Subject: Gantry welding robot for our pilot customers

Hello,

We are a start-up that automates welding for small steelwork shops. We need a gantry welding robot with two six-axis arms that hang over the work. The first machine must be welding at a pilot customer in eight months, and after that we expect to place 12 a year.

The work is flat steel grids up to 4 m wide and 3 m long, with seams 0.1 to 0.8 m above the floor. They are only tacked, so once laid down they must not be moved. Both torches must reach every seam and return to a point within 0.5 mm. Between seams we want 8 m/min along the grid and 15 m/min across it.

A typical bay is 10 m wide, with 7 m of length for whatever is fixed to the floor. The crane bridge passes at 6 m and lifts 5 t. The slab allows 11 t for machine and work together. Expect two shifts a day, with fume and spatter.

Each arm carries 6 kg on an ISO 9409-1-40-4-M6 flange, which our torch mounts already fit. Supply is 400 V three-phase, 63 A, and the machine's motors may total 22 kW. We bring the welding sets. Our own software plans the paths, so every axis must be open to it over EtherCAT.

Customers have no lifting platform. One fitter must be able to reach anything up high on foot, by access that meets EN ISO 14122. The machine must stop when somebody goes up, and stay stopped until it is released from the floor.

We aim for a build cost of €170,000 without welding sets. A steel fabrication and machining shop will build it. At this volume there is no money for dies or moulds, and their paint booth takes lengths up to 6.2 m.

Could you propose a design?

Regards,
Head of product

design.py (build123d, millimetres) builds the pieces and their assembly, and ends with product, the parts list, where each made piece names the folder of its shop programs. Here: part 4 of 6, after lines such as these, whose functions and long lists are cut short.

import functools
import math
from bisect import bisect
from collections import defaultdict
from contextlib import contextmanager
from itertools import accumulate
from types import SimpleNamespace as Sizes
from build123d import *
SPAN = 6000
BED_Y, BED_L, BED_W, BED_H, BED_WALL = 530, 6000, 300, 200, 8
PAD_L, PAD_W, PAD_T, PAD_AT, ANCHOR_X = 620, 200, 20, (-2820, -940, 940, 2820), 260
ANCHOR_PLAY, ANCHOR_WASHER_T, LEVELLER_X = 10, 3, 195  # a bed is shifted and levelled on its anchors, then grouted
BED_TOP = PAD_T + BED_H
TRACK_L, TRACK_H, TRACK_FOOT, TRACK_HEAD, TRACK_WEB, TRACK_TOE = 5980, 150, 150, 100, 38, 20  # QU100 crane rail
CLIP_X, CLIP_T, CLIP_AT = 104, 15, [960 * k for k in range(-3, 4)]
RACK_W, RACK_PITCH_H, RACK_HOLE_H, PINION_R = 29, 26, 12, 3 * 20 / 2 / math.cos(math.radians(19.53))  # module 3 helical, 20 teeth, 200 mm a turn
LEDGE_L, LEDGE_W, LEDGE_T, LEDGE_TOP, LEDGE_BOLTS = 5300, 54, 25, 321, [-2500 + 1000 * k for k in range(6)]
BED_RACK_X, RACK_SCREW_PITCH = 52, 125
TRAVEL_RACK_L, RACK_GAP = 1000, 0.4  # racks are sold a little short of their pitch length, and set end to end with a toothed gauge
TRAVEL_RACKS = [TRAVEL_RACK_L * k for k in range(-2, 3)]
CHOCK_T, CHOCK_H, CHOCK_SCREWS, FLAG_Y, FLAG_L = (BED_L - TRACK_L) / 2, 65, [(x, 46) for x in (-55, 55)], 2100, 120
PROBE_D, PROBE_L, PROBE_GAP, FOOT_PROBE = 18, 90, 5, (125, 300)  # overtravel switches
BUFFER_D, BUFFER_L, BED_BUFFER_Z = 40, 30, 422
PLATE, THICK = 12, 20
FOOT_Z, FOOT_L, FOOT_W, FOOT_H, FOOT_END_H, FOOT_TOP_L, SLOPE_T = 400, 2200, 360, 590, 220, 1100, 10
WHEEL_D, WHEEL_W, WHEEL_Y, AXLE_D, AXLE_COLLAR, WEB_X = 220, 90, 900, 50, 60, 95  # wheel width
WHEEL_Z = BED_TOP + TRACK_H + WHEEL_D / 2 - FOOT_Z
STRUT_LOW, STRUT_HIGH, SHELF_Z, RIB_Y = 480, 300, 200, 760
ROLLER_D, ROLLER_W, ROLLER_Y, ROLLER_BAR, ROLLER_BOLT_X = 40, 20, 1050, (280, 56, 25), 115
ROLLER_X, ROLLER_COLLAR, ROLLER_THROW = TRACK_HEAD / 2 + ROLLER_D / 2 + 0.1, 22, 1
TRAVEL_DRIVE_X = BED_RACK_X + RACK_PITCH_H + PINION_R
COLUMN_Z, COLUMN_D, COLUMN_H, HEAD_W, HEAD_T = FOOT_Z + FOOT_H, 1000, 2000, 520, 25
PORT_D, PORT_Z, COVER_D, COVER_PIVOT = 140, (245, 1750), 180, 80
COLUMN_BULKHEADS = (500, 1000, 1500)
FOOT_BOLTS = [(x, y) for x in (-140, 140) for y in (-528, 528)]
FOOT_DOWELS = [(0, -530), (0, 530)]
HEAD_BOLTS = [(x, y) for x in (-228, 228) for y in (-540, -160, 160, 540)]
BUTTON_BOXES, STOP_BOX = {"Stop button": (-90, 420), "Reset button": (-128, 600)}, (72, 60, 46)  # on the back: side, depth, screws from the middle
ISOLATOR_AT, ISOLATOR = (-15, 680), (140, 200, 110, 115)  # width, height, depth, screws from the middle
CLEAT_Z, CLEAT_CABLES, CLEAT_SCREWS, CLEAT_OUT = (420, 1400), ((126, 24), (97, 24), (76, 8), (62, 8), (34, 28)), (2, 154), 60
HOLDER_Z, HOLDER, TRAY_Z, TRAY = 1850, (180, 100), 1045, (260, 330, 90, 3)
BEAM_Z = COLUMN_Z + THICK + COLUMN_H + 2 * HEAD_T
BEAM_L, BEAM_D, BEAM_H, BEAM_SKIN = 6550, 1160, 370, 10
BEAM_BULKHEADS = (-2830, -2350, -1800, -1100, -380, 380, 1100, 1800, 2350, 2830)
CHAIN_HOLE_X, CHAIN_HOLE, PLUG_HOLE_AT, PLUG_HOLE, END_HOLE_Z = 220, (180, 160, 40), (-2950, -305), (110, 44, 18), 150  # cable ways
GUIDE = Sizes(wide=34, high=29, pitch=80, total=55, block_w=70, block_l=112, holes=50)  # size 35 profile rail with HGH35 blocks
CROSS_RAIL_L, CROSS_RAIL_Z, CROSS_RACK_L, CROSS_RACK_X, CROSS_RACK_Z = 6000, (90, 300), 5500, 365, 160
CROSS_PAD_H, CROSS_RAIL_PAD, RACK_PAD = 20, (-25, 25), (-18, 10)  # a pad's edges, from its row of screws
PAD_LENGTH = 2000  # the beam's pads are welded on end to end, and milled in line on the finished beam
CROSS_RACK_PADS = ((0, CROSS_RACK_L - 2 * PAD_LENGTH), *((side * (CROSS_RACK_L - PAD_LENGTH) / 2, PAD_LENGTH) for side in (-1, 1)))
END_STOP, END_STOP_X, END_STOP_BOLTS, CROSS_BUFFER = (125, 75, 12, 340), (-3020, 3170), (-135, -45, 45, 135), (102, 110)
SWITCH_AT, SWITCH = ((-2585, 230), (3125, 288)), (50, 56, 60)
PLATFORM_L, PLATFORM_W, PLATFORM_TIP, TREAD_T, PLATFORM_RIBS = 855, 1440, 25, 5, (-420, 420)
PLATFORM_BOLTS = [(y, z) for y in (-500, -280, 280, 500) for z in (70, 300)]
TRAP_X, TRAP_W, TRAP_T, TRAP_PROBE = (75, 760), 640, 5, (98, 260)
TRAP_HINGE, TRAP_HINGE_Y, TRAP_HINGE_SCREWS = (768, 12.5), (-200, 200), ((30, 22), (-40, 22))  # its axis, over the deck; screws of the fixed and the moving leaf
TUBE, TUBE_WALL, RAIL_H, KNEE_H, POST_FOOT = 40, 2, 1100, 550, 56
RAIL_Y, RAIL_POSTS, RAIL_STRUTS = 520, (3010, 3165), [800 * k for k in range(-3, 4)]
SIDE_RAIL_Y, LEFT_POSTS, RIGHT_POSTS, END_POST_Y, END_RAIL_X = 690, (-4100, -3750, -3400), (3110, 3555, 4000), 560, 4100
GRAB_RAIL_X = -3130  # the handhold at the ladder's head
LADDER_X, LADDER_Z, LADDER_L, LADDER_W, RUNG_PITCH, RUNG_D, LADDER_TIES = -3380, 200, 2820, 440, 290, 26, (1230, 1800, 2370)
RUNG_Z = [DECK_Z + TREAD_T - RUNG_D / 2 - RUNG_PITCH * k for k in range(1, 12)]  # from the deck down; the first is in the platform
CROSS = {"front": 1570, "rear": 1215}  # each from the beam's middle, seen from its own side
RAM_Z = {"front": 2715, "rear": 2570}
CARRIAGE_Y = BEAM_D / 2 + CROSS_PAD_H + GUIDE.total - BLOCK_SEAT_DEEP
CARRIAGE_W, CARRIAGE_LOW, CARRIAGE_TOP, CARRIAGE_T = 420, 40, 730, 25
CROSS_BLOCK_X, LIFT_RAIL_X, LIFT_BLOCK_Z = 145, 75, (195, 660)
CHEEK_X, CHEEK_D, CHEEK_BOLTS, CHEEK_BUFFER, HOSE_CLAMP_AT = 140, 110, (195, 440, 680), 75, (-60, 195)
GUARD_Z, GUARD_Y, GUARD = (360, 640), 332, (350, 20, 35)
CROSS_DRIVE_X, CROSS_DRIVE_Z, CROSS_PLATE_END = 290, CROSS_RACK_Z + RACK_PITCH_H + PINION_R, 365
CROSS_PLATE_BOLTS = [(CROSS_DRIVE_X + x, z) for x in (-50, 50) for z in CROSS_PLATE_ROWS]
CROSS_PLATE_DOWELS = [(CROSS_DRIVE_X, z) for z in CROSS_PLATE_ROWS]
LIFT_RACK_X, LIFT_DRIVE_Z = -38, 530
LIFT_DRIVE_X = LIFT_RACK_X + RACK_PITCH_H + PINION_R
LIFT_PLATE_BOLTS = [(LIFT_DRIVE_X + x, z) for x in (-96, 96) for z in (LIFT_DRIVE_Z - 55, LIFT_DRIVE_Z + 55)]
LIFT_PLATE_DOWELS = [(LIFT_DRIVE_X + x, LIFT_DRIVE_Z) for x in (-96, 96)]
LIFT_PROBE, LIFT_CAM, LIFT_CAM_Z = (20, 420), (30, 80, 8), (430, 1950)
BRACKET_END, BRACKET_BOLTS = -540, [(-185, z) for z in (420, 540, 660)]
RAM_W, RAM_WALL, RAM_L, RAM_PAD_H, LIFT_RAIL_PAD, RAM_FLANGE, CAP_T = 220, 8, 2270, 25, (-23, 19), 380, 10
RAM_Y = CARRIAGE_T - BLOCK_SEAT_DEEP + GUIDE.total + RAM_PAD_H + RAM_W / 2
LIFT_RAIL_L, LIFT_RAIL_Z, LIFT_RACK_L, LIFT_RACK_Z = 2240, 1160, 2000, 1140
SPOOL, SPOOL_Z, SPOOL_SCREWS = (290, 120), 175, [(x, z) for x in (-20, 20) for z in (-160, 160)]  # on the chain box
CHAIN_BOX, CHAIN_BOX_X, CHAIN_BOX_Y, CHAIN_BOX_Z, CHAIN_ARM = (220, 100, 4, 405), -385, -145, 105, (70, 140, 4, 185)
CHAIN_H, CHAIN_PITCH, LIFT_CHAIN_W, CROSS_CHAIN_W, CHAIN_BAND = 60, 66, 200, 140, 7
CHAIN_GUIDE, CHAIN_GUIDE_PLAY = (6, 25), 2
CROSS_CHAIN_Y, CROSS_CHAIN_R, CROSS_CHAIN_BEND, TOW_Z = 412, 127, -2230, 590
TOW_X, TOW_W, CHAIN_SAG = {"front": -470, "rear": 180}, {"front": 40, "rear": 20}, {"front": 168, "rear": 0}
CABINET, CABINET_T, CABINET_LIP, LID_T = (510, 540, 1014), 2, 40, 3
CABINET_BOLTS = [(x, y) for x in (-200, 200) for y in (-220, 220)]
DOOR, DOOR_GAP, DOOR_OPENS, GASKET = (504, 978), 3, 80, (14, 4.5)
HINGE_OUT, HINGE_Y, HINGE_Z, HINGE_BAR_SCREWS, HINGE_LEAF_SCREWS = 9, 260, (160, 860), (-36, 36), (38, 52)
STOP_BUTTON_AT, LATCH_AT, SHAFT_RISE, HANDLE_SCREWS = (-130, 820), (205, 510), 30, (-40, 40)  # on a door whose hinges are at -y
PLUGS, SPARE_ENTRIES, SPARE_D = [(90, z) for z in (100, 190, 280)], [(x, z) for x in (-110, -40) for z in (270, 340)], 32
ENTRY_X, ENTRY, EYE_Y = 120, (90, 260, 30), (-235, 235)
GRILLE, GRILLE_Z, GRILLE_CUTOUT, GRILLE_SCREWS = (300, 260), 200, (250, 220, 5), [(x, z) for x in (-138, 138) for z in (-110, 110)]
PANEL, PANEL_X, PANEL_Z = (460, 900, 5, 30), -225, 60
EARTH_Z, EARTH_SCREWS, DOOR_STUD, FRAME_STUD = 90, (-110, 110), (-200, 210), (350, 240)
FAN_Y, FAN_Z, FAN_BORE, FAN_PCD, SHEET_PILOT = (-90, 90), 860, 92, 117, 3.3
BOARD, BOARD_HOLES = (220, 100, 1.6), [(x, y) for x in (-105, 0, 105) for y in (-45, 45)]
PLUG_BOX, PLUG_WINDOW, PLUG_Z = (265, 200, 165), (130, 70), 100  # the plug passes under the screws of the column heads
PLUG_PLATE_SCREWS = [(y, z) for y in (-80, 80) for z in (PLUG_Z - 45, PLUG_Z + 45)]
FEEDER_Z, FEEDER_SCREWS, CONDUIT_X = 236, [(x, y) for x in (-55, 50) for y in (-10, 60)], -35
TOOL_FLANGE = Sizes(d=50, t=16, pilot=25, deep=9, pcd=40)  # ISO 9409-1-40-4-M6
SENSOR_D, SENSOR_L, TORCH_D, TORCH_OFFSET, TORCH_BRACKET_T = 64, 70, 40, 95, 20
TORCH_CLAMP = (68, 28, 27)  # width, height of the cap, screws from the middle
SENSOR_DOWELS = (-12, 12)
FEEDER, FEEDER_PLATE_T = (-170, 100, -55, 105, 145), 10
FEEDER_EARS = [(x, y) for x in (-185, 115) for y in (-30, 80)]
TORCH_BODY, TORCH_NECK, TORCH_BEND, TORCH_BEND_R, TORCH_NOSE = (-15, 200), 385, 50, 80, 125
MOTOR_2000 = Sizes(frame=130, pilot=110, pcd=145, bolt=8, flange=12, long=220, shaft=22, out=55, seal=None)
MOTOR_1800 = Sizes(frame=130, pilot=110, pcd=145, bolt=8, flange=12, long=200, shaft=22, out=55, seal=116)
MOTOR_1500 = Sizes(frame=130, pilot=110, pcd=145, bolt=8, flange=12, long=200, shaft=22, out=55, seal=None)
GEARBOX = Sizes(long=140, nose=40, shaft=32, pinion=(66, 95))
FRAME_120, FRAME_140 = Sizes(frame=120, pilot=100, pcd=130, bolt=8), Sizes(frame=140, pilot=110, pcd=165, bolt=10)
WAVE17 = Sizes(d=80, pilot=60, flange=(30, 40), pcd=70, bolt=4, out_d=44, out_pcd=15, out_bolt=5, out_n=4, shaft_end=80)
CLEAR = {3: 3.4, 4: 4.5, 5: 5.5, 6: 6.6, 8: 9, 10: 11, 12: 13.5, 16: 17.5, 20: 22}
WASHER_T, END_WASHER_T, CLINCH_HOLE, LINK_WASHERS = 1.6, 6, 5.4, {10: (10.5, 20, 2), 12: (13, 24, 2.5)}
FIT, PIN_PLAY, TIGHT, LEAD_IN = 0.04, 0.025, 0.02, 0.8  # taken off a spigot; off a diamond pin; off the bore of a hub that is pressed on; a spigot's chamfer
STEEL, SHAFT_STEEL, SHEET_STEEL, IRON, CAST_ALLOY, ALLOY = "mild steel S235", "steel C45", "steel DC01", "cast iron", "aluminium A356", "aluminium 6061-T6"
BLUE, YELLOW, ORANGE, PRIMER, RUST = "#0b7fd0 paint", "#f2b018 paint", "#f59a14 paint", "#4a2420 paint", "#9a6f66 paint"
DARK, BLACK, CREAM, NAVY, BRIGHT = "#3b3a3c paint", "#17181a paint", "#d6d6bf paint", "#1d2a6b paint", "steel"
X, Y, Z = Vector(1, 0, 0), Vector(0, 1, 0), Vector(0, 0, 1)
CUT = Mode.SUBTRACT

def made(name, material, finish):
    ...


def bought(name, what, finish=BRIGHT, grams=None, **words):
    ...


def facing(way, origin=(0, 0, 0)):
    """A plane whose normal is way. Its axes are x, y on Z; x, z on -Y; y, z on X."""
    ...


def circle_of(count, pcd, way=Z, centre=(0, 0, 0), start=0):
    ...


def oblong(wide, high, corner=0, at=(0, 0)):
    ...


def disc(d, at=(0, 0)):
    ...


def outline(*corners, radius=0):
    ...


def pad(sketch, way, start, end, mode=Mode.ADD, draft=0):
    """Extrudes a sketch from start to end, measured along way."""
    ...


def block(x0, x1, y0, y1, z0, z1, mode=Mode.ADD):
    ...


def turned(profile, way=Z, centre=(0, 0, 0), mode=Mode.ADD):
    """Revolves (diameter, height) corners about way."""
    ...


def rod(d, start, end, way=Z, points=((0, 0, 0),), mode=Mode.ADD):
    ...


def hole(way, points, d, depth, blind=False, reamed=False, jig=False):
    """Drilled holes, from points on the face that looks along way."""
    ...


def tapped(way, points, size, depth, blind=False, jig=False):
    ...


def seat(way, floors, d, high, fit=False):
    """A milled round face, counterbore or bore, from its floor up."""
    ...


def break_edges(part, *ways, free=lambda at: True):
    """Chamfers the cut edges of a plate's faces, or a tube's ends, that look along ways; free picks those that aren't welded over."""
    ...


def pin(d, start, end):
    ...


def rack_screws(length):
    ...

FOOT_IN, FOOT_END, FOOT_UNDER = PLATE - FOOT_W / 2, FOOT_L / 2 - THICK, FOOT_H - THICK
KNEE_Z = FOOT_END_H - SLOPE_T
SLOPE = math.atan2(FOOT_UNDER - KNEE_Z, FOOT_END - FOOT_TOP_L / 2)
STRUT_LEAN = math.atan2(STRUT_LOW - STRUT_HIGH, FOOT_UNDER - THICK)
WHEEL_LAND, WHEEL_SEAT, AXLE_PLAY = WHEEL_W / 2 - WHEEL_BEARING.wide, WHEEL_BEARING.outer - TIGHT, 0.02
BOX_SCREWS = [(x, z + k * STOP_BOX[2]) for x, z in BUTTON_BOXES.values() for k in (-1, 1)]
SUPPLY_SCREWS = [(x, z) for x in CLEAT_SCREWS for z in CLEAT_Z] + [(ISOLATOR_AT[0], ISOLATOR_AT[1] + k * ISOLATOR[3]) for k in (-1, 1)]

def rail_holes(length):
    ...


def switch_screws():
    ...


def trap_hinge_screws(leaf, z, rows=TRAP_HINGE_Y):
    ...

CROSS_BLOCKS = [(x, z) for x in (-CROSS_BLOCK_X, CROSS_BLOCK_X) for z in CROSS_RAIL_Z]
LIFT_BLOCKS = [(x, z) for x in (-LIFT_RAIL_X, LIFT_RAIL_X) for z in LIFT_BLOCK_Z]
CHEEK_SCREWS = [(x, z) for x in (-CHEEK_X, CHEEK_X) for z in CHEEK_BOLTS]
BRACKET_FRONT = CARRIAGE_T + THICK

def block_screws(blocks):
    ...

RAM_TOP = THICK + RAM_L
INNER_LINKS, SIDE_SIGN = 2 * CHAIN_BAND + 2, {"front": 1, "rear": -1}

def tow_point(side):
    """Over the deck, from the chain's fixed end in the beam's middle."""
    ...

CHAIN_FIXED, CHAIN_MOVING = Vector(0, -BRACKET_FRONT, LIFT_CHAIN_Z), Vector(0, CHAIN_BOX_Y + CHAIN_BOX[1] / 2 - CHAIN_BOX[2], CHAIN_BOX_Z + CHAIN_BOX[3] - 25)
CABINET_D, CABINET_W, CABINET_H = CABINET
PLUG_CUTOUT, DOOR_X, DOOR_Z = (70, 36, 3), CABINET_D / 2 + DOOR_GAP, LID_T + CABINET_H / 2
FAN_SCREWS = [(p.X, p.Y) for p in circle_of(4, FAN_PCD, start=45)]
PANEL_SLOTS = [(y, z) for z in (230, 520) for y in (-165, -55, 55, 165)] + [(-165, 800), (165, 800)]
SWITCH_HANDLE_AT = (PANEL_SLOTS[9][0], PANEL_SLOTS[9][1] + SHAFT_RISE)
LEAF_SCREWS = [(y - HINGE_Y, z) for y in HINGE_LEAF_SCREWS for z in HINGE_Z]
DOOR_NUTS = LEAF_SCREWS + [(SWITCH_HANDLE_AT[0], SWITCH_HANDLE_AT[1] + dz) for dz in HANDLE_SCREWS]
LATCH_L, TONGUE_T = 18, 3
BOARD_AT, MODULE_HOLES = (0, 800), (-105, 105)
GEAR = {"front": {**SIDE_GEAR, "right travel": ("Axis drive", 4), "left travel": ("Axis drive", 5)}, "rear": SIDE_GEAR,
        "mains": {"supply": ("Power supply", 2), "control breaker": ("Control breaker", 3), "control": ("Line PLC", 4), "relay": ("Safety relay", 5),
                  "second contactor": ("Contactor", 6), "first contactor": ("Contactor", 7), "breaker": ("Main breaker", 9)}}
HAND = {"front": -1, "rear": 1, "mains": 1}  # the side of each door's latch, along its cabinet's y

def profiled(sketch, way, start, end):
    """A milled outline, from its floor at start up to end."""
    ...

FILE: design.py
@made("Tool flange", SHAFT_STEEL, "nickel steel")
def make_tool_flange():  # ISO 9409-1-40-4-M6
    f, spigot = TOOL_FLANGE, WAVE17.out_d
    with BuildPart() as part:
        turned([(0, 0), (spigot, 0), (spigot, -1.5), (spigot + 1, -2), (f.d, -2), (f.d, f.t - 0.5), (f.d - 1, f.t), (f.pilot + 1, f.t), (f.pilot, f.t - 0.5), (f.pilot, f.t - f.deep), (0, f.t - f.deep)])
        hole(Z, circle_of(4, WAVE17.out_pcd, Z, (0, 0, f.t - f.deep)), CLEAR[5], f.t - f.deep)
        tapped(Z, circle_of(4, f.pcd, Z, (0, 0, f.t), 45), 6, 10, blind=True)
        hole(Z, [(f.pcd / 2, 0, f.t)], 6, 8, blind=True, reamed=True)
    return part.part


@bought("Flange pin", "ISO2338 6x12")
def make_flange_pin():
    return pin(6, 0, 12)


@bought("Torch sensor", "breakaway torch mount with collision switch 24 V, ISO 9409-1-40-4-M6", "aluminium", 650)
def make_torch_sensor():
    f = TOOL_FLANGE
    with BuildPart() as part:
        turned([(0, -3), (f.pilot - FIT, -3), (f.pilot - FIT, 0), (SENSOR_D, 0), (SENSOR_D, 44), (SENSOR_D - 8, 47), (SENSOR_D - 8, 56), (SENSOR_D, 59), (SENSOR_D, SENSOR_L), (0, SENSOR_L)])
        seat(Z, circle_of(4, f.pcd, Z, (0, 0, 8), 45), 11.5, SENSOR_L)
        hole(Z, circle_of(4, f.pcd, Z, (0, 0, 8), 45), CLEAR[6], 8)
        hole(-Z, [(f.pcd / 2, 0, 0)], 6.05, 6, blind=True)
        tapped(Z, circle_of(4, 44, Z, (0, 0, SENSOR_L)), 5, 11, blind=True)
        hole(Z, [(x, 0, SENSOR_L) for x in SENSOR_DOWELS], 6.02, 9, blind=True)
    return part.part


@made("Torch bracket", ALLOY, "aluminium")
def make_torch_bracket():
    wide, _, screw = TORCH_CLAMP
    with BuildSketch(mode=Mode.PRIVATE) as side:
        Circle(wide / 2)
        Rectangle(wide, TORCH_OFFSET - 0.5, align=(Align.CENTER, Align.MIN))
        with Locations((0, TORCH_OFFSET)):
            Circle(TORCH_D / 2, mode=CUT)
    with BuildPart() as part:
        profiled(side.sketch, Z, 0, TORCH_BRACKET_T)
        hole(-Z, circle_of(4, 44), CLEAR[5], TORCH_BRACKET_T)
        hole(-Z, [(x, 0, 0) for x in SENSOR_DOWELS], 6, TORCH_BRACKET_T, reamed=True)
        hole(Y, [(0, TORCH_OFFSET - TORCH_D / 2 + 1, TORCH_BRACKET_T / 2)], 6, 17, blind=True, reamed=True)  # its pin sets the torch's turn and length
        tapped(Y, [(x, TORCH_OFFSET - 0.5, TORCH_BRACKET_T / 2) for x in (-screw, screw)], 6, 14, blind=True)
    return part.part


@made("Torch clamp", ALLOY, "aluminium")
def make_torch_clamp():
    wide, high, screw = TORCH_CLAMP
    with BuildSketch(mode=Mode.PRIVATE) as side:
        add(outline((-wide / 2, 0.5), (wide / 2, 0.5), (wide / 2, high), (-wide / 2, high)))
        Circle(TORCH_D / 2, mode=CUT)
    with BuildPart() as part:
        profiled(side.sketch, Z, 0, TORCH_BRACKET_T)
        hole(Y, [(x, high, TORCH_BRACKET_T / 2) for x in (-screw, screw)], CLEAR[6], high - 0.5)
    return part.part


_turn = math.radians(TORCH_BEND)
TORCH_WAY = Vector(0, -math.sin(_turn), math.cos(_turn))
TORCH_KNEE = Vector(0, TORCH_BEND_R * (math.cos(_turn) - 1), TORCH_NECK + TORCH_BEND_R * math.sin(_turn))


@bought("Torch", "robot MIG torch 350 A, gas cooled, long 50 degree neck, with locating hole, contact tip and gas nozzle", "#d9d2c4 paint", 1500)
def make_torch():
    back, front = TORCH_BODY
    with BuildPart() as part:
        turned([(0, back - 20), (30, back - 20), (TORCH_D, back), (TORCH_D, front - 40), (26, front), (17, front), (17, TORCH_NECK), (0, TORCH_NECK)])
        revolve(Plane.XY.offset(TORCH_NECK) * disc(17), Axis((0, -TORCH_BEND_R, TORCH_NECK), X), TORCH_BEND)
        turned([(0, 0), (17, 0), (17, TORCH_NOSE - 80), (24, TORCH_NOSE - 76), (24, TORCH_NOSE - 25), (18, TORCH_NOSE - 4), (14, TORCH_NOSE - 4), (14, TORCH_NOSE - 25), (6, TORCH_NOSE - 25), (5, TORCH_NOSE), (0, TORCH_NOSE)], TORCH_WAY, TORCH_KNEE)
        hole(-Y, [(0, -TORCH_D / 2, TORCH_BRACKET_T / 2)], 6.02, 6, blind=True)
    return part.part


@made("Feeder plate", "aluminium 5052-H32", BLACK)
def make_feeder_plate():
    x0, x1, y0, y1, _ = FEEDER
    with BuildPart() as part:
        pad(oblong(x1 - x0 + 56, y1 - y0 - 10, 12, ((x0 + x1) / 2, (y0 + y1) / 2)), Z, 0, FEEDER_PLATE_T)
        break_edges(part, Z, -Z)
        hole(Z, [(x, y, FEEDER_PLATE_T) for x, y in FEEDER_SCREWS], CLEAR[6], FEEDER_PLATE_T)
        tapped(Z, [(x, y, FEEDER_PLATE_T) for x, y in FEEDER_EARS], 6, FEEDER_PLATE_T)
    return part.part


@bought("Wire feeder", "four-roll robot wire feeder 24 V 80 W with gas valve", "#23262e paint", 6000)
def make_wire_feeder():
    x0, x1, y0, y1, high = FEEDER
    middle = ((x0 + x1) / 2, (y0 + y1) / 2)
    with BuildPart() as part:
        pad(oblong(x1 - x0, high - 10, 24, (middle[0], high / 2 + 5)), -Y, -y1, -y0)
        for x in (x0 + 8, x1 - 8):
            pad(oblong(68, y1 - y0 - 20, 6, (x, middle[1])), Z, 0, 7)
            block(x - 8, x + 8, y0 + 10, y1 - 10, 7, 40)
        rod(50, x1, x1 + 45, X, [(0, middle[1], 70)])  # torch socket
        rod(76, 0, 14, -Y, [(x0 + 70, y0, 80), (x0 + 160, y0, 80)])  # roll covers
        hole(Z, [(x, y, 7) for x, y in FEEDER_EARS], CLEAR[6], 7)
    return part.part


@made("Plug plate", STEEL, ORANGE)
def make_plug_plate():
    with BuildPart() as part:
        pad(oblong(PLUG_BOX[1] - 12, 130, 8), Z, 0, 4)
        pad(oblong(*PLUG_CUTOUT), Z, 0, 4, CUT)
        rod(CLEAR[5], 0, 4, Z, [(y, z - PLUG_Z, 0) for y, z in PLUG_PLATE_SCREWS] + [(-48, 0, 0), (48, 0, 0)], CUT)
    return part.part


# ======== Where each copy sits, what it moves with, what holds it and when it goes in

PLACES, BODIES, SCREWS = defaultdict(list), defaultdict(list), {}
JOINS, JOINTS, STOPS, COUPLES, DRIVES, TOOLS, CABLES, MOUNTED = [], [], [], [], [], [], [], []
ORDER = [[]]
BODIES["floor"] = []
HALF_TURN, PIN_SIZES = Rot(0, 0, 180), {6: "Small", 8: "Medium", 10: "Large"}


def along(way, origin=(0, 0, 0), turn=0):
    """A place whose z points along way."""
    return facing(way, origin).location * Rot(0, 0, turn)


def axes(origin, x, z):
    return Plane(origin=origin, x_dir=x, z_dir=z).location


def listed(vector):
    return [round(v, 4) + 0.0 for v in vector]


def join(kind, copies, *others):
    JOINS.extend([a, b, kind] for a in copies for group in others for b in group)


class Fitter:
    """Puts copies on one body, in the coordinates of one assembly."""

    def __init__(self, body, frame=Location()):
        self.body, self.frame = body, frame

    def moved(self, place, body=None):
        return Fitter(body or self.body, self.frame * place)

    def point(self, p=(0, 0, 0)):
        return listed((self.frame * Pos(p)).position)

    def way(self, v):
        return listed((self.frame * Pos(v)).position - self.frame.position)

    def copy(self, name, place, body=None):
        PLACES[name].append(self.frame * (place if isinstance(place, Location) else Pos(place)))
        BODIES[body or self.body].append(f"{name}-{len(PLACES[name])}")
        return f"{name}-{len(PLACES[name])}"

    def step(self, copies, way, travel, **words):
        ORDER[-1].append({"put": list(copies), **({"from": self.way(way), "travel": travel} if ORDER[-1] and way and "path" not in words else {}), **words})
        return copies

    def put(self, name, *places, way=Z, travel=150, weld=(), **words):
        copies = self.step([self.copy(name, place) for place in places or [Location()]], way, travel, **words)
        join("weld", copies, weld)
        return copies

    def unit(self, parts, place=Location(), way=Z, travel=150):
        """The parts of one bought unit, each on its own body."""
        return self.step([self.copy(name, place, body) for name, body in parts], way, travel)

    def screws(self, size, length, way, points, singly=False, **words):
        name = f"Screw M{size}x{length} with thread lock"
        SCREWS[name] = (size, length)
        for batch in [[p] for p in points] if singly else [points]:
            self.put(name, *[along(way, p) for p in batch], way=way, travel=length + 2, **words)

    def dowels(self, d, way, points, tight_in, travel=45):
        """Pins that come from way; points: their leading ends."""
        join("press", self.put(PIN_SIZES[d] + " dowel", *[along(way, p) for p in points], way=way, travel=travel), tight_in)

    def diamond_pin(self, d, way, point, centre, tight_in, travel=45):
        """Clocks a piece about the pilot or the dowel at centre, toward which it is turned while its retaining compound is wet."""
        join("glue", self.put(PIN_SIZES[d] + " diamond pin", axes(point, Vector(centre) - Vector(point), way), way=way, travel=travel), tight_in)

    def locators(self, d, way, points, tight_in):
        """A dowel and a diamond pin, for a piece that is exchanged without reaming."""
        self.dowels(d, way, points[:1], tight_in)
        self.diamond_pin(d, way, points[1], points[0], tight_in)

    @contextmanager
    def aside(self, name, way=Z, travel=300, **words):
        """What is built on the bench first, and then brought in."""
        ORDER.append([])
        yield
        steps = ORDER.pop()
        ORDER[-1].append({"group": name, "steps": steps})
        self.step(["@" + name], way, travel, **words)

    def joint(self, name, moves, axis=Z, at=(0, 0, 0), kind="hinge", **words):
        JOINTS.append({"name": name, "type": kind, "on": self.body, "moves": moves, "at": self.point(at), "axis": self.way(axis), **words})

    def motor(self, name, m, rotor, turn=0):
        """A servo motor with its flange on z = 0."""
        parts = self.step([self.copy(name, Rot(0, 0, turn)), self.copy(name + " rotor", Location(), rotor)], Z, m.out + 40)
        self.screws(m.bolt, {8: 25, 6: 20, 5: 12}[m.bolt], Z, circle_of(4, m.pcd, Z, (0, 0, m.flange), 45))
        self.joint(rotor, rotor)
        SOCKETS[rotor] = (self.moved(Rot(0, 0, turn)), m)
        return parts


SOCKETS = {}


def gear_unit(follows, drive, ratio, follower, driver):
    COUPLES.append({"follows": follows, "drive": drive, "ratio": round(ratio, 4), "between": [follower, driver], "unit": True})


def rack_drive(fit, name, slide, rack, gearbox, g, ratio, motor, m, turn, rolling):
    """Gearbox, pinion and motor on a plate 20 thick, whose face is z = 0; rolling: the sense in which the pinion turns."""
    pinion, rotor = name + " pinion", name + " rotor"
    shaft, end = fit.moved(Location(), pinion), -GEARBOX.pinion[1] - END_WASHER_T
    with fit.aside(name + " drive", Z, 130):
        _, output, sun = fit.unit([(gearbox, None), (gearbox + " output", pinion), (gearbox + " input", rotor)])
        wheel = shaft.put("Pinion", way=-Z, travel=40)
        shaft.put("Pinion washer", (0, 0, end), way=-Z, travel=20)
        shaft.screws(10, 20, -Z, [(0, 0, end)])  # tightened to 50 N m
        parts = fit.moved(Pos(0, 0, GEARBOX.long)).motor(motor, m, rotor, turn)
    fit.screws(g.bolt, 35, -Z, circle_of(4, g.pcd, Z, (0, 0, -THICK), 45))
    fit.joint(pinion, pinion)
    gear_unit(pinion, slide, rolling * 180 / math.pi / PINION_R, wheel[0], rack)
    gear_unit(rotor, pinion, ratio, sun, output)
    return parts


def fit_racks(fit, run, pinion=0):
    """Each length is lined up, screwed down, then dowelled; run: its piece, middle, length and seat. Gives the one in mesh with the pinion."""
    racks = {}
    for name, at, length, seat_name in run:
        racks[at], = fit.put(name, (at, 0, 0))
        fit.screws(8, 35, Z, [(at + x, RACK_HOLE_H, RACK_W - 9) for x in rack_screws(length)])
        fit.dowels(8, Z, [(at, RACK_HOLE_H, RACK_W - 40)], [seat_name])
    return racks[min(racks, key=lambda at: abs(at - pinion))]


def fit_rail(fit, name, length, spots, carriage):
    """A profile rail with its blocks, which are pushed along for the screws under them."""
    _, *blocks = fit.step([fit.copy(name, Location())] + [fit.copy("Guide block", (at, 0, 0), carriage) for at in spots], Z, 100)
    covered = [x for x in rail_holes(length) if any(abs(x - at) < GUIDE.block_l / 2 + 10 for at in spots)]
    fit.screws(8, 35, Z, [(x, 0, GUIDE.high - 12) for x in rail_holes(length) if x not in covered])
    fit.screws(8, 35, Z, [(x, 0, GUIDE.high - 12) for x in covered], aside={block: fit.way(X * 2 * GUIDE.pitch) for block in blocks})


def build_bed(fit, name, sense):
    with fit.aside(name + " weldment"):
        tube = fit.put("Bed tube", (0, 0, PAD_T + BED_H / 2))
        MOUNTED.extend(fit.put("Floor pad", *[(0, y, 0) for y in PAD_AT], way=-Z, weld=tube))
        clips = [Pos(side * CLIP_X, y, 0) * Rot(0, 0, 90 - 90 * side) for side in (-1, 1) for y in CLIP_AT]
        fit.put("Clip base", *[Pos(0, 0, BED_TOP) * at for at in clips], weld=tube)
        ends = [Pos(0, side * BED_L / 2, PAD_T) * Rot(0, 0, 90 + 90 * side) for side in (-1, 1)]
        for at, side in zip(ends, (-1, 1)):
            fit.put("Bed stop", at, way=Y * side, weld=tube)
        fit.put("Bed flag", (FOOT_PROBE[0], FLAG_Y, BED_TOP), weld=tube)
        fit.put("Levelling screw", *[(x, y, 40) for y in PAD_AT for x in (-LEVELLER_X, LEVELLER_X)], travel=25)
    anchors = [(x, y) for y in PAD_AT for x in (-ANCHOR_X, ANCHOR_X)]
    MOUNTED.extend(fit.put("Anchor stud", *[(x, y, 70) for x, y in anchors]))
    fit.put("Anchor washer", *[(x, y, PAD_T) for x, y in anchors], travel=60)
    fit.put("Anchor nut", *[(x, y, PAD_T + ANCHOR_WASHER_T) for x, y in anchors], travel=60)
    with fit.aside(name + " rail"):
        rail = fit.put("Crane rail", (0, 0, BED_TOP))
        ledge = fit.put("Rack ledge", (TRACK_WEB / 2, 0, LEDGE_TOP), way=X)
        fit.screws(12, 60, -X, [(-TRACK_WEB / 2, y, LEDGE_TOP - LEDGE_T / 2) for y in LEDGE_BOLTS])
        rack = fit_racks(fit.moved(Pos(BED_RACK_X, 0, LEDGE_TOP) * Rot(0, 0, -90)), [("Travel rack", at, TRAVEL_RACK_L, ledge[0]) for at in TRAVEL_RACKS], sense * BED_Y)
    for at in ends:
        chock = fit.moved(at * Pos(0, 0, BED_H))
        chock.put("Rail chock")
        chock.screws(8, 25, Y, [(x, CHOCK_T, z) for x, z in CHOCK_SCREWS])
    for side, row in ((-1, clips[:len(CLIP_AT)]), (1, clips[len(CLIP_AT):])):
        fit.put("Rail clip", *[Pos(0, 0, BED_TOP + TRACK_TOE) * at for at in row], way=X * side, travel=100)
        fit.put("Clip bolt", *[Pos(0, 0, BED_TOP + TRACK_TOE + CLIP_T) * at for at in row], travel=32)
    buffers = [fit.put("Bed buffer", along(-Y * side, (0, side * BED_L / 2, BED_BUFFER_Z)), way=-Y * side, travel=15)[0] for side in (-1, 1)]
    return rail[0], rack, buffers

def build_foot(fit, name, rail, rack, sense):
    turns = (Location(), HALF_TURN)
    with fit.aside(name + " foot"):
        floor = fit.put("Foot floor")
        side = fit.put("Foot side", (FOOT_IN, 0, 0), way=-X, weld=floor)
        lean = math.degrees(STRUT_LEAN)
        struts = fit.put("Foot strut", Pos(0, STRUT_LOW, THICK) * Rot(lean, 0, 0), Pos(PLATE, -STRUT_LOW, THICK) * HALF_TURN * Rot(lean, 0, 0), weld=side)
        fit.put("Drive web", (-10, 0, 0), way=X, travel=220, weld=floor + struts)
        webs = fit.put("Wheel web", *[Pos(WEB_X + THICK / 2, 0, 0) * turn for turn in turns], way=X, weld=floor)
        ends = [fit.put("Foot end", turn * Pos(0, FOOT_END, 0), way=Y * k, weld=floor + side + [web])[0] for turn, k, web in zip(turns, (1, -1), webs)]
        top = fit.put("Foot top", (0, 0, FOOT_H), weld=side + webs)
        flips = (Location(), Pos(2 * WEB_X + THICK + (FOOT_W / 2 - WEB_X), 0, 0) * HALF_TURN)
        for turn, flip, web, k in zip(turns, flips, webs, (1, -1)):
            fit.put("Foot lower rib", (0, k * RIB_Y, 0), way=X, weld=[web])
            fit.put("Foot shelf", Pos(0, 0, SHELF_Z) * flip, way=X, weld=[web])
            fit.put("Foot upper rib", (0, k * RIB_Y, 0), way=X, weld=[web])
            start = SLOPE_T * math.tan(SLOPE)
            fit.put("Foot slope", turn * Pos(0, FOOT_END, KNEE_Z) * HALF_TURN * Rot(math.degrees(SLOPE), 0, 0) * Pos(0, start, 0), way=Vector(0, k * math.sin(SLOPE), math.cos(SLOPE)), weld=side + [web])
        for k, end in ((-1, "a"), (1, "b")):
            wheel, hub = f"{name} wheel {end}", fit.moved(along(X, (0, k * WHEEL_Y, WHEEL_Z)))
            hub.put("Axle sleeve", (0, 0, FOOT_IN + 0.5), path=[hub.way(Z * 125), hub.way(-Y * 250)])
            with hub.aside(wheel, -Y, 250):
                tyre = hub.moved(Location(), wheel).put("Wheel")
                for way, z in ((-Z, -WHEEL_W / 2), (Z, WHEEL_LAND)):
                    outer, _ = hub.unit([("Wheel bearing outer", wheel), ("Wheel bearing inner", None)], Pos(0, 0, z), way, 30)
                    join("press", [outer], tyre)
                    if z < 0:
                        hub.put("Axle spacer", (0, 0, -WHEEL_LAND), travel=80)
            hub.put("Axle spacer", (0, 0, WHEEL_W / 2), way=-Y)
            hub.put("Axle", way=-Z, travel=310)
            hub.put("Axle keeper", (0, 0, WEB_X + THICK))
            hub.screws(16, 40, Z, [(0, 0, WEB_X + THICK + 10)])
            hub.joint(wheel, wheel)
            COUPLES.append({"follows": wheel, "drive": "travel", "between": [tyre[0], rail], "friction": True})
        for y in (-ROLLER_Y, ROLLER_Y):
            with fit.aside(f"{name} rollers at {y}", -Z, 60):
                fit.put("Roller bar", (0, y, 0))
                fit.put("Side roller", *[along(-Z, (x, y, -ROLLER_BAR[2])) for x in (-ROLLER_X, ROLLER_X)], way=-Z, travel=50)
                fit.put("Roller nut", *[(x, y, 0) for x in (-ROLLER_X, ROLLER_X)], travel=25)
        fit.screws(12, 40, -Z, [(x, y, -ROLLER_BAR[2]) for x in (-ROLLER_BOLT_X, ROLLER_BOLT_X) for y in (-ROLLER_Y, ROLLER_Y)])
        fit.put("Overtravel switch", (*FOOT_PROBE, THICK), travel=PROBE_L + 5)
        motor = rack_drive(fit.moved(Pos(TRAVEL_DRIVE_X, 0, THICK)), name + " travel", "travel", rack, "Slow gearbox", FRAME_140, 40, "Travel motor", MOTOR_1500, 90, sense)
    return ends, motor


def build_column(fit, name, covers):
    wall, top = FOOT_W / 2 - PLATE / 2, THICK + COLUMN_H
    join("press", fit.put("Column dowel", *[(x, y, 3 - THICK) for x, y in FOOT_DOWELS], travel=45), [f"Foot top-{len(PLACES['Column base']) + 1}"])
    with fit.aside(name + " column"):
        first = fit.put("Column side", (-wall, 0, THICK))
        faces = [fit.put(plate, (0, k * (COLUMN_D - PLATE) / 2, THICK), way=X, travel=400, weld=first)[0] for k, plate in ((-1, "Column face"), (1, "Column back"))]
        fit.put("Column diaphragm", *[(0, 0, THICK + z) for z in COLUMN_BULKHEADS], way=X, travel=400, weld=first + faces)
        second = fit.put("Column side", (wall, 0, THICK), way=X, weld=faces)
        fit.put("Column base", way=-Z, weld=first + second + faces)
        head = fit.put("Column head", (0, 0, top), weld=first + second + faces)
        for k, plate in ((-1, first), (1, second)):
            fit.put("Gusset", *[axes((k * FOOT_W / 2, y, top), X * k, -Z) for y in (-300, 300)], way=X * k, weld=plate + head)
        for k, plate in zip((-1, 1), faces):
            fit.put("Gusset", *[axes((x, k * COLUMN_D / 2, top), Y * k, -Z) for x in (-110, 110)], way=Y * k, weld=[plate] + head)
        if name == "right":
            fit.put("Pendant holder", (0, -COLUMN_D / 2 - HOLDER[1] / 2, HOLDER_Z - COLUMN_Z), way=-Y, weld=faces[:1])
        else:
            build_ladder(fit.moved(Pos(SPAN / 2, 0, -COLUMN_Z)), first)
    fit.screws(20, 40, Z, [(x, y, THICK) for x, y in FOOT_BOLTS], singly=True)
    back = fit.moved(Pos(0, COLUMN_D / 2, THICK))
    back.put("Stop box", *[along(Y, (x, 0, z)) for x, z in BUTTON_BOXES.values()], way=Y, travel=20)
    back.screws(6, 16, Y, [(x, 6, z) for x, z in BOX_SCREWS])
    for knob, (x, z) in BUTTON_BOXES.items():
        back.put(knob, along(Y, (x, STOP_BOX[1], z)), way=Y, travel=50)
    if name == "right":
        back.put("Cable cleat", *[(0, 0, level) for level in CLEAT_Z], way=Y, travel=20)
        back.put("Isolator", along(Y, (ISOLATOR_AT[0], 0, ISOLATOR_AT[1])), way=Y, travel=20)
        back.screws(6, 16, Y, [(x, 6, z) for x, z in SUPPLY_SCREWS])
        tray = fit.put("Tray", (0, -COLUMN_D / 2, TRAY_Z - COLUMN_Z), way=-Y, weld=faces[:1])
        fit.put("Tray front", (0, -COLUMN_D / 2 - TRAY[1], TRAY_Z - COLUMN_Z), way=-Y, weld=tray)
    for k, level, swung in covers:
        pivot = Vector(k * FOOT_W / 2, 0, THICK + PORT_Z[level] + COVER_PIVOT)
        fit.put("Port cover", Pos(pivot) * Rot(swung, 0, 90 - 90 * k), way=X * k, travel=20)
        fit.screws(6, 12, X * k, [pivot + X * 3 * k])


def build_ladder(fit, wall):
    sides = (-LADDER_W / 2, LADDER_W / 2)
    with fit.aside("ladder", -X):
        near = fit.put("Ladder stile", (LADDER_X, sides[0], LADDER_Z))
        rungs = fit.put("Rung", *[(LADDER_X, 0, z) for z in RUNG_Z[1:]], way=Y, weld=near)
        far = fit.put("Ladder stile", (LADDER_X, sides[1], LADDER_Z), way=Y, weld=rungs)
        feet = []
        for stile, y in zip((near, far), sides):
            for z in LADDER_TIES:
                tie = fit.put("Ladder tie", axes((LADDER_X + TUBE / 2, y, z), -Z, X), way=X, weld=stile)
                feet += fit.put("Ladder foot", (-SPAN / 2 - FOOT_W / 2, y, z), way=X, weld=tie)
    join("weld", feet, wall)


CHAIN_GUIDE_Y = [side * CROSS_CHAIN_Y + k * (CROSS_CHAIN_W / 2 + CHAIN_GUIDE_PLAY + CHAIN_GUIDE[0] / 2) for side in (1, -1) for k in (-1, 1)]


def build_beam(fit):
    turns, found = (Location(), HALF_TURN), {}
    with fit.aside("beam"):
        bottom = fit.put("Beam bottom")
        diaphragms = fit.put("Beam diaphragm", *[(x, 0, BEAM_H / 2) for x in BEAM_BULKHEADS], weld=bottom)
        sides = [fit.moved(turn).put("Beam side", (0, -BEAM_D / 2, 0), way=-Y, weld=bottom + diaphragms)[0] for turn in turns]
        ends = [fit.moved(turn).put("Beam end", (BEAM_L / 2, 0, 0), way=X, weld=bottom + sides)[0] for turn in turns]
        top = fit.put("Beam top", (0, 0, BEAM_H), weld=sides + ends)
        fit.put("Beam seat", (-SPAN / 2, 0, 0), (SPAN / 2, 0, 0), way=-Z, weld=bottom)
        seat_y, rack_pads = -BEAM_D / 2 - CROSS_PAD_H, []
        for turn, side in zip(turns, sides):
            face = fit.moved(turn)
            for x in (-PAD_LENGTH, 0, PAD_LENGTH):
                face.put("Cross rail pad", *[along(-Y, (x, seat_y, z)) for z in CROSS_RAIL_Z], way=-Y, weld=[side])
            rack_pads.append([face.put("Cross rack pad" if x else "Middle rack pad", along(-Y, (CROSS_RACK_X + x, seat_y, CROSS_RACK_Z + RACK_HOLE_H)), way=-Y, weld=[side])[0] for x, _ in CROSS_RACK_PADS])
        fit.put("Long chain guide", *[(-BEAM_L / 2, y, BEAM_H) for y in CHAIN_GUIDE_Y], weld=top)
        build_platform(fit.moved(Pos(BEAM_L / 2, 0, 0)), "right", "Cabinet deck")
        build_platform(fit.moved(HALF_TURN * Pos(BEAM_L / 2, 0, 0)), "left", "Hatch deck")
        build_guardrail(fit.moved(Pos(0, 0, BEAM_H)), top)
        build_trap_door(fit.moved(HALF_TURN * Pos(BEAM_L / 2, 0, BEAM_H + TREAD_T)))
        join("press", fit.put("Plug grommet", (*PLUG_HOLE_AT, BEAM_H), travel=20) + fit.put("Deck grommet", *[(CHAIN_HOLE_X, k * CROSS_CHAIN_Y, BEAM_H) for k in (-1, 1)], travel=20), top)
        for turn, name, seats in zip(turns, CROSS, rack_pads):
            face = fit.moved(turn)
            for z in CROSS_RAIL_Z:
                fit_rail(face.moved(along(-Y, (0, seat_y, z))), "Cross rail", CROSS_RAIL_L, [CROSS[name] + x for x in (-CROSS_BLOCK_X, CROSS_BLOCK_X)], name + " carriage")
            run = [("Cross rack" if x else "Middle rack", x, length, under) for (x, length), under in zip(CROSS_RACK_PADS, seats)]
            found[name] = Sizes(rack=fit_racks(face.moved(along(-Y, (CROSS_RACK_X, seat_y, CROSS_RACK_Z))), run, CROSS[name] + CROSS_DRIVE_X - CROSS_RACK_X), buffers=[])
            for x, k in zip(END_STOP_X, (-1, 1)):
                stop = face.moved(axes((x, -BEAM_D / 2, BEAM_H / 2), X * k, -Z * k))
                stop.put("Cross stop", way=Y)
                stop.screws(10, 25, Y, [(45, END_STOP[2], z) for z in END_STOP_BOLTS])
                found[name].buffers += stop.put("Buffer", along(-X, (0, CROSS_BUFFER[0], -k * CROSS_BUFFER[1])), way=-X, travel=15)
            face.put("Limit switch", *[along(-Y, (x, -BEAM_D / 2, z)) for x, z in SWITCH_AT], way=-Y)
            face.screws(5, 16, -Y, [(x, -BEAM_D / 2 - 5, z) for x, z in switch_screws()])
    fit.screws(20, 45, -Z, [(k * SPAN / 2 + x, y, -2 * HEAD_T) for k in (-1, 1) for x, y in HEAD_BOLTS])
    return found


def build_platform(fit, name, deck):
    with fit.aside(name + " platform", X):
        back = fit.put("Platform back")
        ribs = fit.put("Platform rib", *[(0, y, 0) for y in PLATFORM_RIBS], way=X, weld=back)
        cheeks = fit.put("Platform cheek", *[(0, k * (PLATFORM_W / 2 - 4), 0) for k in (-1, 1)], way=X, weld=back)
        fit.put("Platform nose", (PLATFORM_L, 0, BEAM_H), way=X, weld=ribs + cheeks)
        tread = fit.put(deck, (0, 0, BEAM_H), weld=back + ribs + cheeks)
        if name == "right":
            fit.put("Earth stud", along(X, (PLATE, *FRAME_STUD)), way=X, travel=30, weld=back)
        else:
            steps = fit.put("Step cheek", *[(0, k * (LADDER_W / 2 - TUBE / 2 + 4), RUNG_Z[0] - BEAM_Z) for k in (-1, 1)], way=X, weld=back)
            fit.put("Rung", (-LADDER_X - BEAM_L / 2, 0, RUNG_Z[0] - BEAM_Z), way=X, weld=steps)
            fit.put("Short chain guide", *[(0, y, BEAM_H + TREAD_T) for y in CHAIN_GUIDE_Y[:2]], weld=tread)  # the front chain runs out over this platform
    fit.screws(16, 30, X, [(PLATE, y, z) for y, z in PLATFORM_BOLTS])


def build_trap_door(deck):
    """It leans on the end railing when open; its switch stops the machine until that is reset from the floor."""
    door, (x, z) = deck.moved(Location(), "trap door"), TRAP_HINGE
    deck.put("Hatch switch", along(-Z, (*TRAP_PROBE, -TREAD_T)), way=-Z, travel=20)
    leaf = door.put("Trap door", travel=50)
    hinges = [deck.unit([("Trap hinge", None), ("Trap hinge leaf", door.body)], Pos(0, y, 0), travel=30) for y in TRAP_HINGE_Y]
    for k, (fit, under) in enumerate(((deck, -TREAD_T), (door, 0))):
        fit.screws(6, 20, Z, trap_hinge_screws(k, under + 10))
        fit.put("Chain nut", *[along(-Z, p) for p in trap_hinge_screws(k, under)], way=-Z, travel=15)
    corner = 2 * TUBE_WALL
    out, up = END_RAIL_X - BEAM_L / 2 - TUBE / 2 + corner - x, TREAD_T + KNEE_H + TUBE / 2 - corner - z
    opens = round(90 + math.degrees(math.atan2(out, up) + math.asin((z - TRAP_T - corner) / math.hypot(out, up))), 2)
    deck.joint("trap door", door.body, Y, (x, 0, z), range=[0, opens], holds_by=hinges[0])
    STOPS.extend({"joint": "trap door", "at": at, "between": [leaf[0], other]} for at, other in ((0, "Hatch deck-1"), (opens, "End knee rail-1")))


def railing(fit, name, floor, posts, knees, handrail, struts=()):
    """One panel along x; knees: the rail between each pair of posts."""
    feet = fit.put("Post foot", *[(x, 0, 0) for x in posts], weld=floor)
    with fit.aside(name):
        uprights, shorts = fit.put("Post", (posts[0], 0, 0)), []
        for a, b, knee in zip(posts, posts[1:], knees):
            bar = fit.put(knee, axes((a + TUBE / 2, 0, KNEE_H), -Z, X), way=X, weld=uprights[-1:])
            uprights += fit.put("Post", (b, 0, 0), way=X, weld=bar)
            if b - a > 3000:
                shorts = fit.put("Short post", *[(x, 0, KNEE_H + TUBE / 2) for x in struts], weld=bar)
        tops, laid = list(zip(posts, uprights)) + list(zip(struts, shorts)), []
        for start, end in ((posts[0] - TUBE / 2, 0), (0, posts[-1])) if struts else ((posts[0] - TUBE / 2, posts[-1]),):
            laid = fit.put(handrail, axes((start, 0, RAIL_H - TUBE / 2), -Z, X), weld=laid + [name for x, name in tops if start <= x <= end])
    JOINS.extend([post, base, "weld"] for post, base in zip(uprights, feet))


def build_guardrail(fit, top):
    posts = sorted(k * x for k in (-1, 1) for x in RAIL_POSTS)
    for k, side in ((-1, "front"), (1, "rear")):
        railing(fit.moved(Pos(0, k * RAIL_Y, TREAD_T)), side + " railing", top, posts, ["Stub knee rail", "Long knee rail", "Stub knee rail"], "Long handrail", RAIL_STRUTS)
        tread = fit.moved(Pos(0, k * SIDE_RAIL_Y, 2 * TREAD_T))
        railing(tread, side + " left railing", ["Hatch deck-1"], LEFT_POSTS, ["Left knee rail"] * 2, "Left handrail")
        railing(tread, side + " right railing", ["Cabinet deck-1"], RIGHT_POSTS, ["Right knee rail"] * 2, "Right handrail")
    for k, deck in ((-1, "Hatch deck-1"), (1, "Cabinet deck-1")):
        railing(fit.moved(Pos(k * END_RAIL_X, 0, 2 * TREAD_T) * Rot(0, 0, 90)), deck[:-2].lower() + " end railing", [deck], (-END_POST_Y, END_POST_Y), ["End knee rail"], "End handrail")
    half = (RIGHT_POSTS[1] - RIGHT_POSTS[0]) / 2
    railing(fit.moved(Pos(GRAB_RAIL_X, 0, TREAD_T) * Rot(0, 0, 90)), "grab railing", top, (-half, half), ["Right knee rail"], "Grab rail")


def slot_of(cabinet, role):
    y, z = PANEL_SLOTS[GEAR[cabinet][role][1]]
    return Vector(PANEL_X, HAND[cabinet] * y, z)


def fit_vent(fit, name, screws):
    """A fan or a filter, on the outside of a wall at z = 0."""
    fit.put(name, travel=20)
    fit.put("Sheet screw", *[(x, y, 4) for x, y in screws], travel=15)


def build_cabinet(fit, name):
    hand, back_x = HAND[name], -CABINET_D / 2 - CABINET_T
    hinge_turn, latch_turn = (Location(), HALF_TURN)[::hand]
    with fit.aside(name + " cabinet", Z, 1100):
        back = fit.put("Cabinet back", (-CABINET_D / 2, 0, LID_T))
        fit.put("Cabinet panel", (PANEL_X, 0, 0), way=X, weld=back)
        shell = [fit.moved(turn).put(wall, (0, -CABINET_W / 2, LID_T), way=-Y, weld=back)[0] for turn, wall in ((hinge_turn, "Plug side" if name == "rear" else "Vent side"), (latch_turn, "Cabinet side"))]
        join("press", fit.put("Clinch nut", *[along(-X, (CABINET_D / 2 - CABINET_T, -hand * HINGE_Y, z + dz)) for z in HINGE_Z for dz in HINGE_BAR_SCREWS], way=-X, travel=10), shell[:1])
        fit.put("Cabinet sill", *[(CABINET_D / 2, 0, DOOR_Z + k * (CABINET_H - CABINET_LIP) / 2) for k in (-1, 1)], way=X, weld=shell)
        floor = fit.put("Cabinet floor", way=-Z, weld=shell)
        fit.put("Cabinet roof", (0, 0, LID_T + CABINET_H), weld=shell)
        fit.put("Lifting eye", *[(0, y, 2 * LID_T + CABINET_H) for y in EYE_Y], travel=20)
        fit.put("Tie rod nut", *[along(-Z, (0, y, LID_T + CABINET_H)) for y in EYE_Y], way=-Z, travel=20)
        fit_vent(fit.moved(axes((back_x, 0, GRILLE_Z + LID_T), -Y, -X)), "Filter grille", GRILLE_SCREWS)
        for y in FAN_Y:
            fit_vent(fit.moved(along(-X, (back_x, y, FAN_Z + LID_T))), "Cabinet fan", FAN_SCREWS)
        wall = fit.moved(hinge_turn * along(-Y, (0, -CABINET_W / 2, LID_T)))
        if name == "rear":
            wall.put("Heavy plug", *[Pos(x, z, 0) * HALF_TURN for x, z in PLUGS], travel=20)
            wall.screws(5, 10, -Z, [(x + dx, z, -CABINET_T) for x, z in PLUGS for dx in (-48, 48)], path=[wall.way(-Z * 100), fit.way(X * 300)])
            join("press", wall.put("Blind grommet", *[(x, z, 0) for x, z in SPARE_ENTRIES], travel=10), shell[:1])
        else:
            fit_vent(wall.moved(Pos(0, GRILLE_Z, 0)), "Filter grille", GRILLE_SCREWS)
    fit.screws(8, 16, Z, [(x, y, LID_T) for x, y in CABINET_BOLTS], path=[fit.way(Z * 60), fit.way(X * 500)])
    join("press", fit.put("Cabinet grommet", (ENTRY_X, 0, LID_T), travel=20), floor)
    fit.put("Earth bar", (PANEL_X, 0, EARTH_Z), way=X, travel=520)
    fit.screws(5, 16, X, [(PANEL_X + 10, y, EARTH_Z) for y in EARTH_SCREWS])
    for role, (unit, _) in GEAR[name].items():
        fit.put(unit, slot_of(name, role), way=X, travel=520)
    fit.screws(5, 10, X, [slot_of(name, role) + Vector(3, 0, dz) for role in GEAR[name] for dz in MODULE_HOLES])
    if name != "mains":
        board = fit.moved(along(X, (PANEL_X, *BOARD_AT)))
        board.put("Board spacer", *[(x, y, 0) for x, y in BOARD_HOLES], travel=500)
        board.put("Brake board", (0, 0, 12), travel=500)
        board.screws(3, 8, Z, [(x, y, 12 + BOARD[2]) for x, y in BOARD_HOLES], path=[board.way(Z * 500)])
    return build_door(fit, name, hinge_turn, shell[0])


def build_door(frame, name, turn, wall):
    """Built on the bench; it is slid sideways for its tongue to pass behind the lip, and then its hinges are screwed to the frame."""
    hand, door, out = HAND[name], frame.moved(Location(), name + " door"), DOOR_X + LID_T
    on = lambda x, at: Vector(x, hand * at[0], at[1])
    hinges = [Pos(CABINET_D / 2 + HINGE_OUT, -hand * HINGE_Y, z) * Rot(90 - 90 * hand, 0, 0) for z in HINGE_Z]
    lock = door.moved(along(X, on(out, LATCH_AT), 90 - 90 * hand))
    knob = lock.moved(Location(), name + " latch")
    with frame.aside(name + " door", path=[frame.way(-Y * hand * 15), frame.way(X * 80)]):
        leaf = door.put("Cabinet door", Pos(DOOR_X + LID_T / 2, 0, 0) * turn)
        door.put("Earth stud", along(-X, on(DOOR_X, DOOR_STUD)), way=-X, travel=30, weld=leaf)
        join("press", door.put("Clinch nut", *[along(-X, on(DOOR_X, at)) for at in DOOR_NUTS], way=-X, travel=10), leaf)
        join("glue", door.put("Door gasket", (DOOR_X, 0, DOOR_Z), way=-X, travel=20), leaf)
        pairs = [frame.unit([("Door hinge", None), ("Door hinge leaf", door.body)], at, X, 30) for at in hinges]
        door.screws(4, 8, X, [on(CABINET_D / 2 + HINGE_OUT, at) for at in LEAF_SCREWS])
        door.put("Stop button", along(X, on(out, STOP_BUTTON_AT)), way=X)
        latch = lock.unit([("Door latch", None), ("Door latch handle", knob.body)], travel=30)
        door.put("Button nut", *[along(-X, on(DOOR_X, at)) for at in (STOP_BUTTON_AT, LATCH_AT)], way=-X, travel=50)
        knob.put("Latch tongue", way=-Z, travel=20)
        knob.screws(6, 12, -Z, [(0, 0, -LATCH_L - 0.1 - TONGUE_T)])
    frame.screws(4, 8, X, [(DOOR_X, -hand * HINGE_Y, z + dz) for z in HINGE_Z for dz in HINGE_BAR_SCREWS], path=[frame.way(X * 100), frame.way(Z * CABINET_H)])
    handle = door.moved(along(X, on(out, SWITCH_HANDLE_AT)))
    handle.put("Switch handle", travel=20)
    handle.screws(4, 10, Z, [(0, y, 4) for y in HANDLE_SCREWS])
    frame.moved(hinges[0]).joint(door.body, door.body, -Z, range=[0, DOOR_OPENS], after={knob.body: 90})
    lock.joint(knob.body, knob.body, range=[0, 90], holds_by=latch)
    STOPS.append({"joint": door.body, "at": DOOR_OPENS, "between": [pairs[0][1], wall]})
    return door


def build_ram(fit, side):
    seat_y = RAM_W / 2 + RAM_PAD_H
    upright = lambda x, z: axes((x, seat_y, z), Z * math.copysign(1, -x), Y)  # with the datum shoulder outward
    tube = fit.put("Ram tube", (0, 0, THICK))
    flange = fit.put("Ram flange", way=-Z, weld=tube)
    cap = fit.put("Ram cap", (0, 0, RAM_TOP), weld=tube)
    for way in (X, -X, -Y):
        fit.put("Gusset", *[axes(way * RAM_W / 2 + way.cross(Z) * k + Z * THICK, way, Z) for k in (-60, 60)], way=way, weld=tube + flange)
    fit.put("Lift rail pad", *[upright(x, LIFT_RAIL_Z) for x in (-LIFT_RAIL_X, LIFT_RAIL_X)], way=Y, weld=tube)
    rack_seat = fit.put("Lift rack pad", upright(LIFT_RACK_X + RACK_HOLE_H, LIFT_RACK_Z), way=Y, weld=tube)
    fit.put("Lift cam", *[(LIFT_PROBE[0], RAM_W / 2, z) for z in LIFT_CAM_Z], way=Y, weld=tube)
    arm = fit.put("Chain arm", (CHAIN_BOX_X + CHAIN_BOX[0] / 2, -RAM_W / 2 - CHAIN_ARM[0] / 2, 260), way=-Y, weld=tube)
    fit.put("Chain box", (CHAIN_BOX_X, CHAIN_BOX_Y, CHAIN_BOX_Z), way=-X, weld=arm)
    spool = spool_seat(fit, side)
    spool.put("Spool case", travel=20)
    spool.screws(6, 16, Z, [(x, y, 6) for x, y in SPOOL_SCREWS])
    spool.put("Chain nut", *[along(-Z, (x, y, -CHAIN_BOX[2])) for x, y in SPOOL_SCREWS], way=-Z, travel=10)
    spots = [BEAM_Z + z - RAM_Z[side] - LIFT_RAIL_Z for z in LIFT_BLOCK_Z]
    for x in (-LIFT_RAIL_X, LIFT_RAIL_X):
        fit_rail(fit.moved(axes((x, seat_y, LIFT_RAIL_Z), Z, Y)), "Lift rail", LIFT_RAIL_L, spots, side + " carriage")
    return fit_racks(fit.moved(upright(LIFT_RACK_X, LIFT_RACK_Z)), [("Lift rack", 0, LIFT_RACK_L, rack_seat[0])]), flange[0], cap[0]


def spool_seat(ram, side):
    """On the face of the chain box that looks to the back of the machine."""
    k = SIDE_SIGN[side]
    return ram.moved(axes((CHAIN_BOX_X, CHAIN_BOX_Y + k * CHAIN_BOX[1] / 2, CHAIN_BOX_Z + SPOOL_Z), -X * k, Y * k))

def build_slide(face, side, track):
    """Carriage and ram of one side; face: the beam, seen from that side."""
    fit = face.moved(Pos(CROSS[side], -CARRIAGE_Y, 0), side + " carriage")
    ram = fit.moved(Pos(0, -RAM_Y, RAM_Z[side] - BEAM_Z), side + " ram")
    front = lambda spots, y=CARRIAGE_T: [(x, -y, z) for x, z in spots]
    tow = (TOW_X[side], CARRIAGE_Y - CROSS_CHAIN_Y, TOW_Z)
    with fit.aside(side + " slide", -Y, 500):
        plate = fit.put("Carriage plate")
        fit.put("Carriage rib", *[(x, 0, 0) for x in (-160, 160)], way=Y, weld=plate)
        if side == "rear":
            fit.put("Rear tow arm", tow, way=Y, weld=plate)
        fit.put("Carriage cheek", *front([(-CHEEK_X, 0), (CHEEK_X, 0)]), way=-Y)
        fit.screws(8, 40, Y, front(CHEEK_SCREWS, 0))
        buffers = [fit.put("Buffer", *[along(way, (x, -CARRIAGE_T - CHEEK_BUFFER, z)) for x in (-CHEEK_X, CHEEK_X)], way=way, travel=15)[0] for way, z in ((Z, CARRIAGE_TOP), (-Z, CARRIAGE_LOW))]
        with fit.aside(side + " lift drive plate", Y, 130):
            fit.put("Lift drive plate", (0, THICK, 0))
            lift_motor = rack_drive(fit.moved(along(Y, (LIFT_DRIVE_X, THICK, LIFT_DRIVE_Z))), side + " lift", side + " lift", f"Lift rack-{len(PLACES['Lift rack']) + 1}", "Slow gearbox", FRAME_140, 40, "Gantry motor", MOTOR_2000, -90, -1)
        fit.screws(10, 40, Y, front(LIFT_PLATE_BOLTS, -THICK))
        fit.dowels(10, Y, front(LIFT_PLATE_DOWELS, THICK), plate)
        fit.put("Overtravel switch", along(Y, (LIFT_PROBE[0], 0, LIFT_PROBE[1])), way=Y, travel=PROBE_L + 5)
        if side == "rear":
            clamp = fit.moved(Pos(CHEEK_X + THICK / 2, HOSE_CLAMP_AT[0] - CARRIAGE_T, HOSE_CLAMP_AT[1]) * Rot(0, 0, 90))
            clamp.put("Conduit clamp", way=-Y, travel=20)
            clamp.screws(6, 20, -Y, [(0, -8, 0)])
        with ram.aside(side + " ram", -Y):
            _, flange, cap = build_ram(ram, side)
        fit.screws(8, 35, Y, front(block_screws(LIFT_BLOCKS), 0))
    fit.screws(8, 35, -Y, front(block_screws(CROSS_BLOCKS)))
    with fit.aside(side + " cross drive plate", -Y, 130):
        drive_plate = fit.put("Cross drive plate", (0, -CARRIAGE_T, 0))
        cross_motor = rack_drive(fit.moved(along(-Y, (CROSS_DRIVE_X, -BRACKET_FRONT, CROSS_DRIVE_Z))), side + " cross", side + " cross", track.rack, "Fast gearbox", FRAME_120, 20, "Large motor", MOTOR_1800, -90 * SIDE_SIGN[side], -1)
    fit.screws(10, 40, -Y, front(CROSS_PLATE_BOLTS, BRACKET_FRONT))
    fit.dowels(10, -Y, front(CROSS_PLATE_DOWELS, BRACKET_FRONT - 40), plate)
    with fit.aside(side + " chain bracket", -Y, 400):
        bracket = fit.put("Chain bracket", (0, -CARRIAGE_T, 0))
        if side == "front":
            fit.put("Front tow arm", tow, way=Y, weld=bracket)
    fit.screws(10, 40, -Y, front(BRACKET_BOLTS, BRACKET_FRONT))
    rods = [(x, z) for x in (-CHEEK_X, CHEEK_X) for z in GUARD_Z]
    fit.put("Tie rod", *[along(-Y, p) for p in front(rods, CARRIAGE_T + CHEEK_D + 230)], way=-Y, travel=25)
    fit.put("Tie rod nut", *[along(Y, p) for p in front(rods, GUARD_Y)], way=-Y, travel=50)
    fit.put("Guard bar", *front([(0, z) for z in GUARD_Z], GUARD_Y), way=-Y, travel=50)
    fit.put("Tie rod nut", *[along(-Y, p) for p in front(rods, GUARD_Y + GUARD[1])], way=-Y, travel=20)

    deck = face.moved(Pos(0, -CROSS_CHAIN_Y, BEAM_H) * Rot(0, 0, 90 - 90 * SIDE_SIGN[side]))
    towed, hung, lifted = deck.moved(Location(), fit.body), fit.moved(Pos(CHAIN_BOX_X, 0, 0)), ram.moved(Pos(CHAIN_BOX_X, 0, 0))
    deck.step([deck.copy("Deck chain", Location()), towed.copy(side.title() + " tow chain", Location())], None, 0, in_place="threaded")
    hung.step([hung.copy("Carriage chain", Location()), lifted.copy("Ram chain", Location())], None, 0, in_place="threaded")
    for holder, at, way, across in ((deck, Vector(), Z, Y), (towed, tow_point(side), Z, Y), (hung, CHAIN_FIXED, -Y, X), (lifted, CHAIN_MOVING, -Y, X)):
        holder.screws(6, 16, way, [at + way * 6 + across * k for k in (-45, 45)])
    lifted.put("Chain nut", *[along(Y, CHAIN_MOVING + Vector(x, CHAIN_BOX[2], 0)) for x in (-45, 45)], way=Y, travel=10)

    low, high = END_STOP_X[0] + BUFFER_L - BRACKET_END - CROSS[side], END_STOP_X[1] - BUFFER_L - CROSS_PLATE_END - CROSS[side]
    face.joint(side + " cross", fit.body, X, (CROSS[side], -CARRIAGE_Y, BEAM_H / 2), "slide", range=[low, high])
    STOPS.extend({"joint": side + " cross", "at": at, "between": [a[0], b]} for at, a, b in zip((low, high), (bracket, drive_plate), track.buffers))
    low, high = BEAM_Z + CARRIAGE_TOP + BUFFER_L - RAM_TOP - RAM_Z[side], BEAM_Z + CARRIAGE_LOW - BUFFER_L - THICK - RAM_Z[side]
    fit.joint(side + " lift", ram.body, Z, (0, -RAM_Y, 400), "slide", range=[low, high])
    STOPS.extend({"joint": side + " lift", "at": at, "between": [a, b]} for at, a, b in zip((low, high), (cap, flange), buffers))
    DRIVES.append({"joint": side + " cross", "by": cross_motor, "rated": 2700, "peak": 8000, "speed": 333, "brake": True})
    DRIVES.append({"joint": side + " lift", "by": lift_motor, "rated": 8000, "peak": 16000, "speed": 167, "brake": True})
    return Sizes(face=face, carriage=fit, ram=ram, deck=deck, towed=towed, hung=hung, lifted=lifted, arm=build_arm(ram, side))
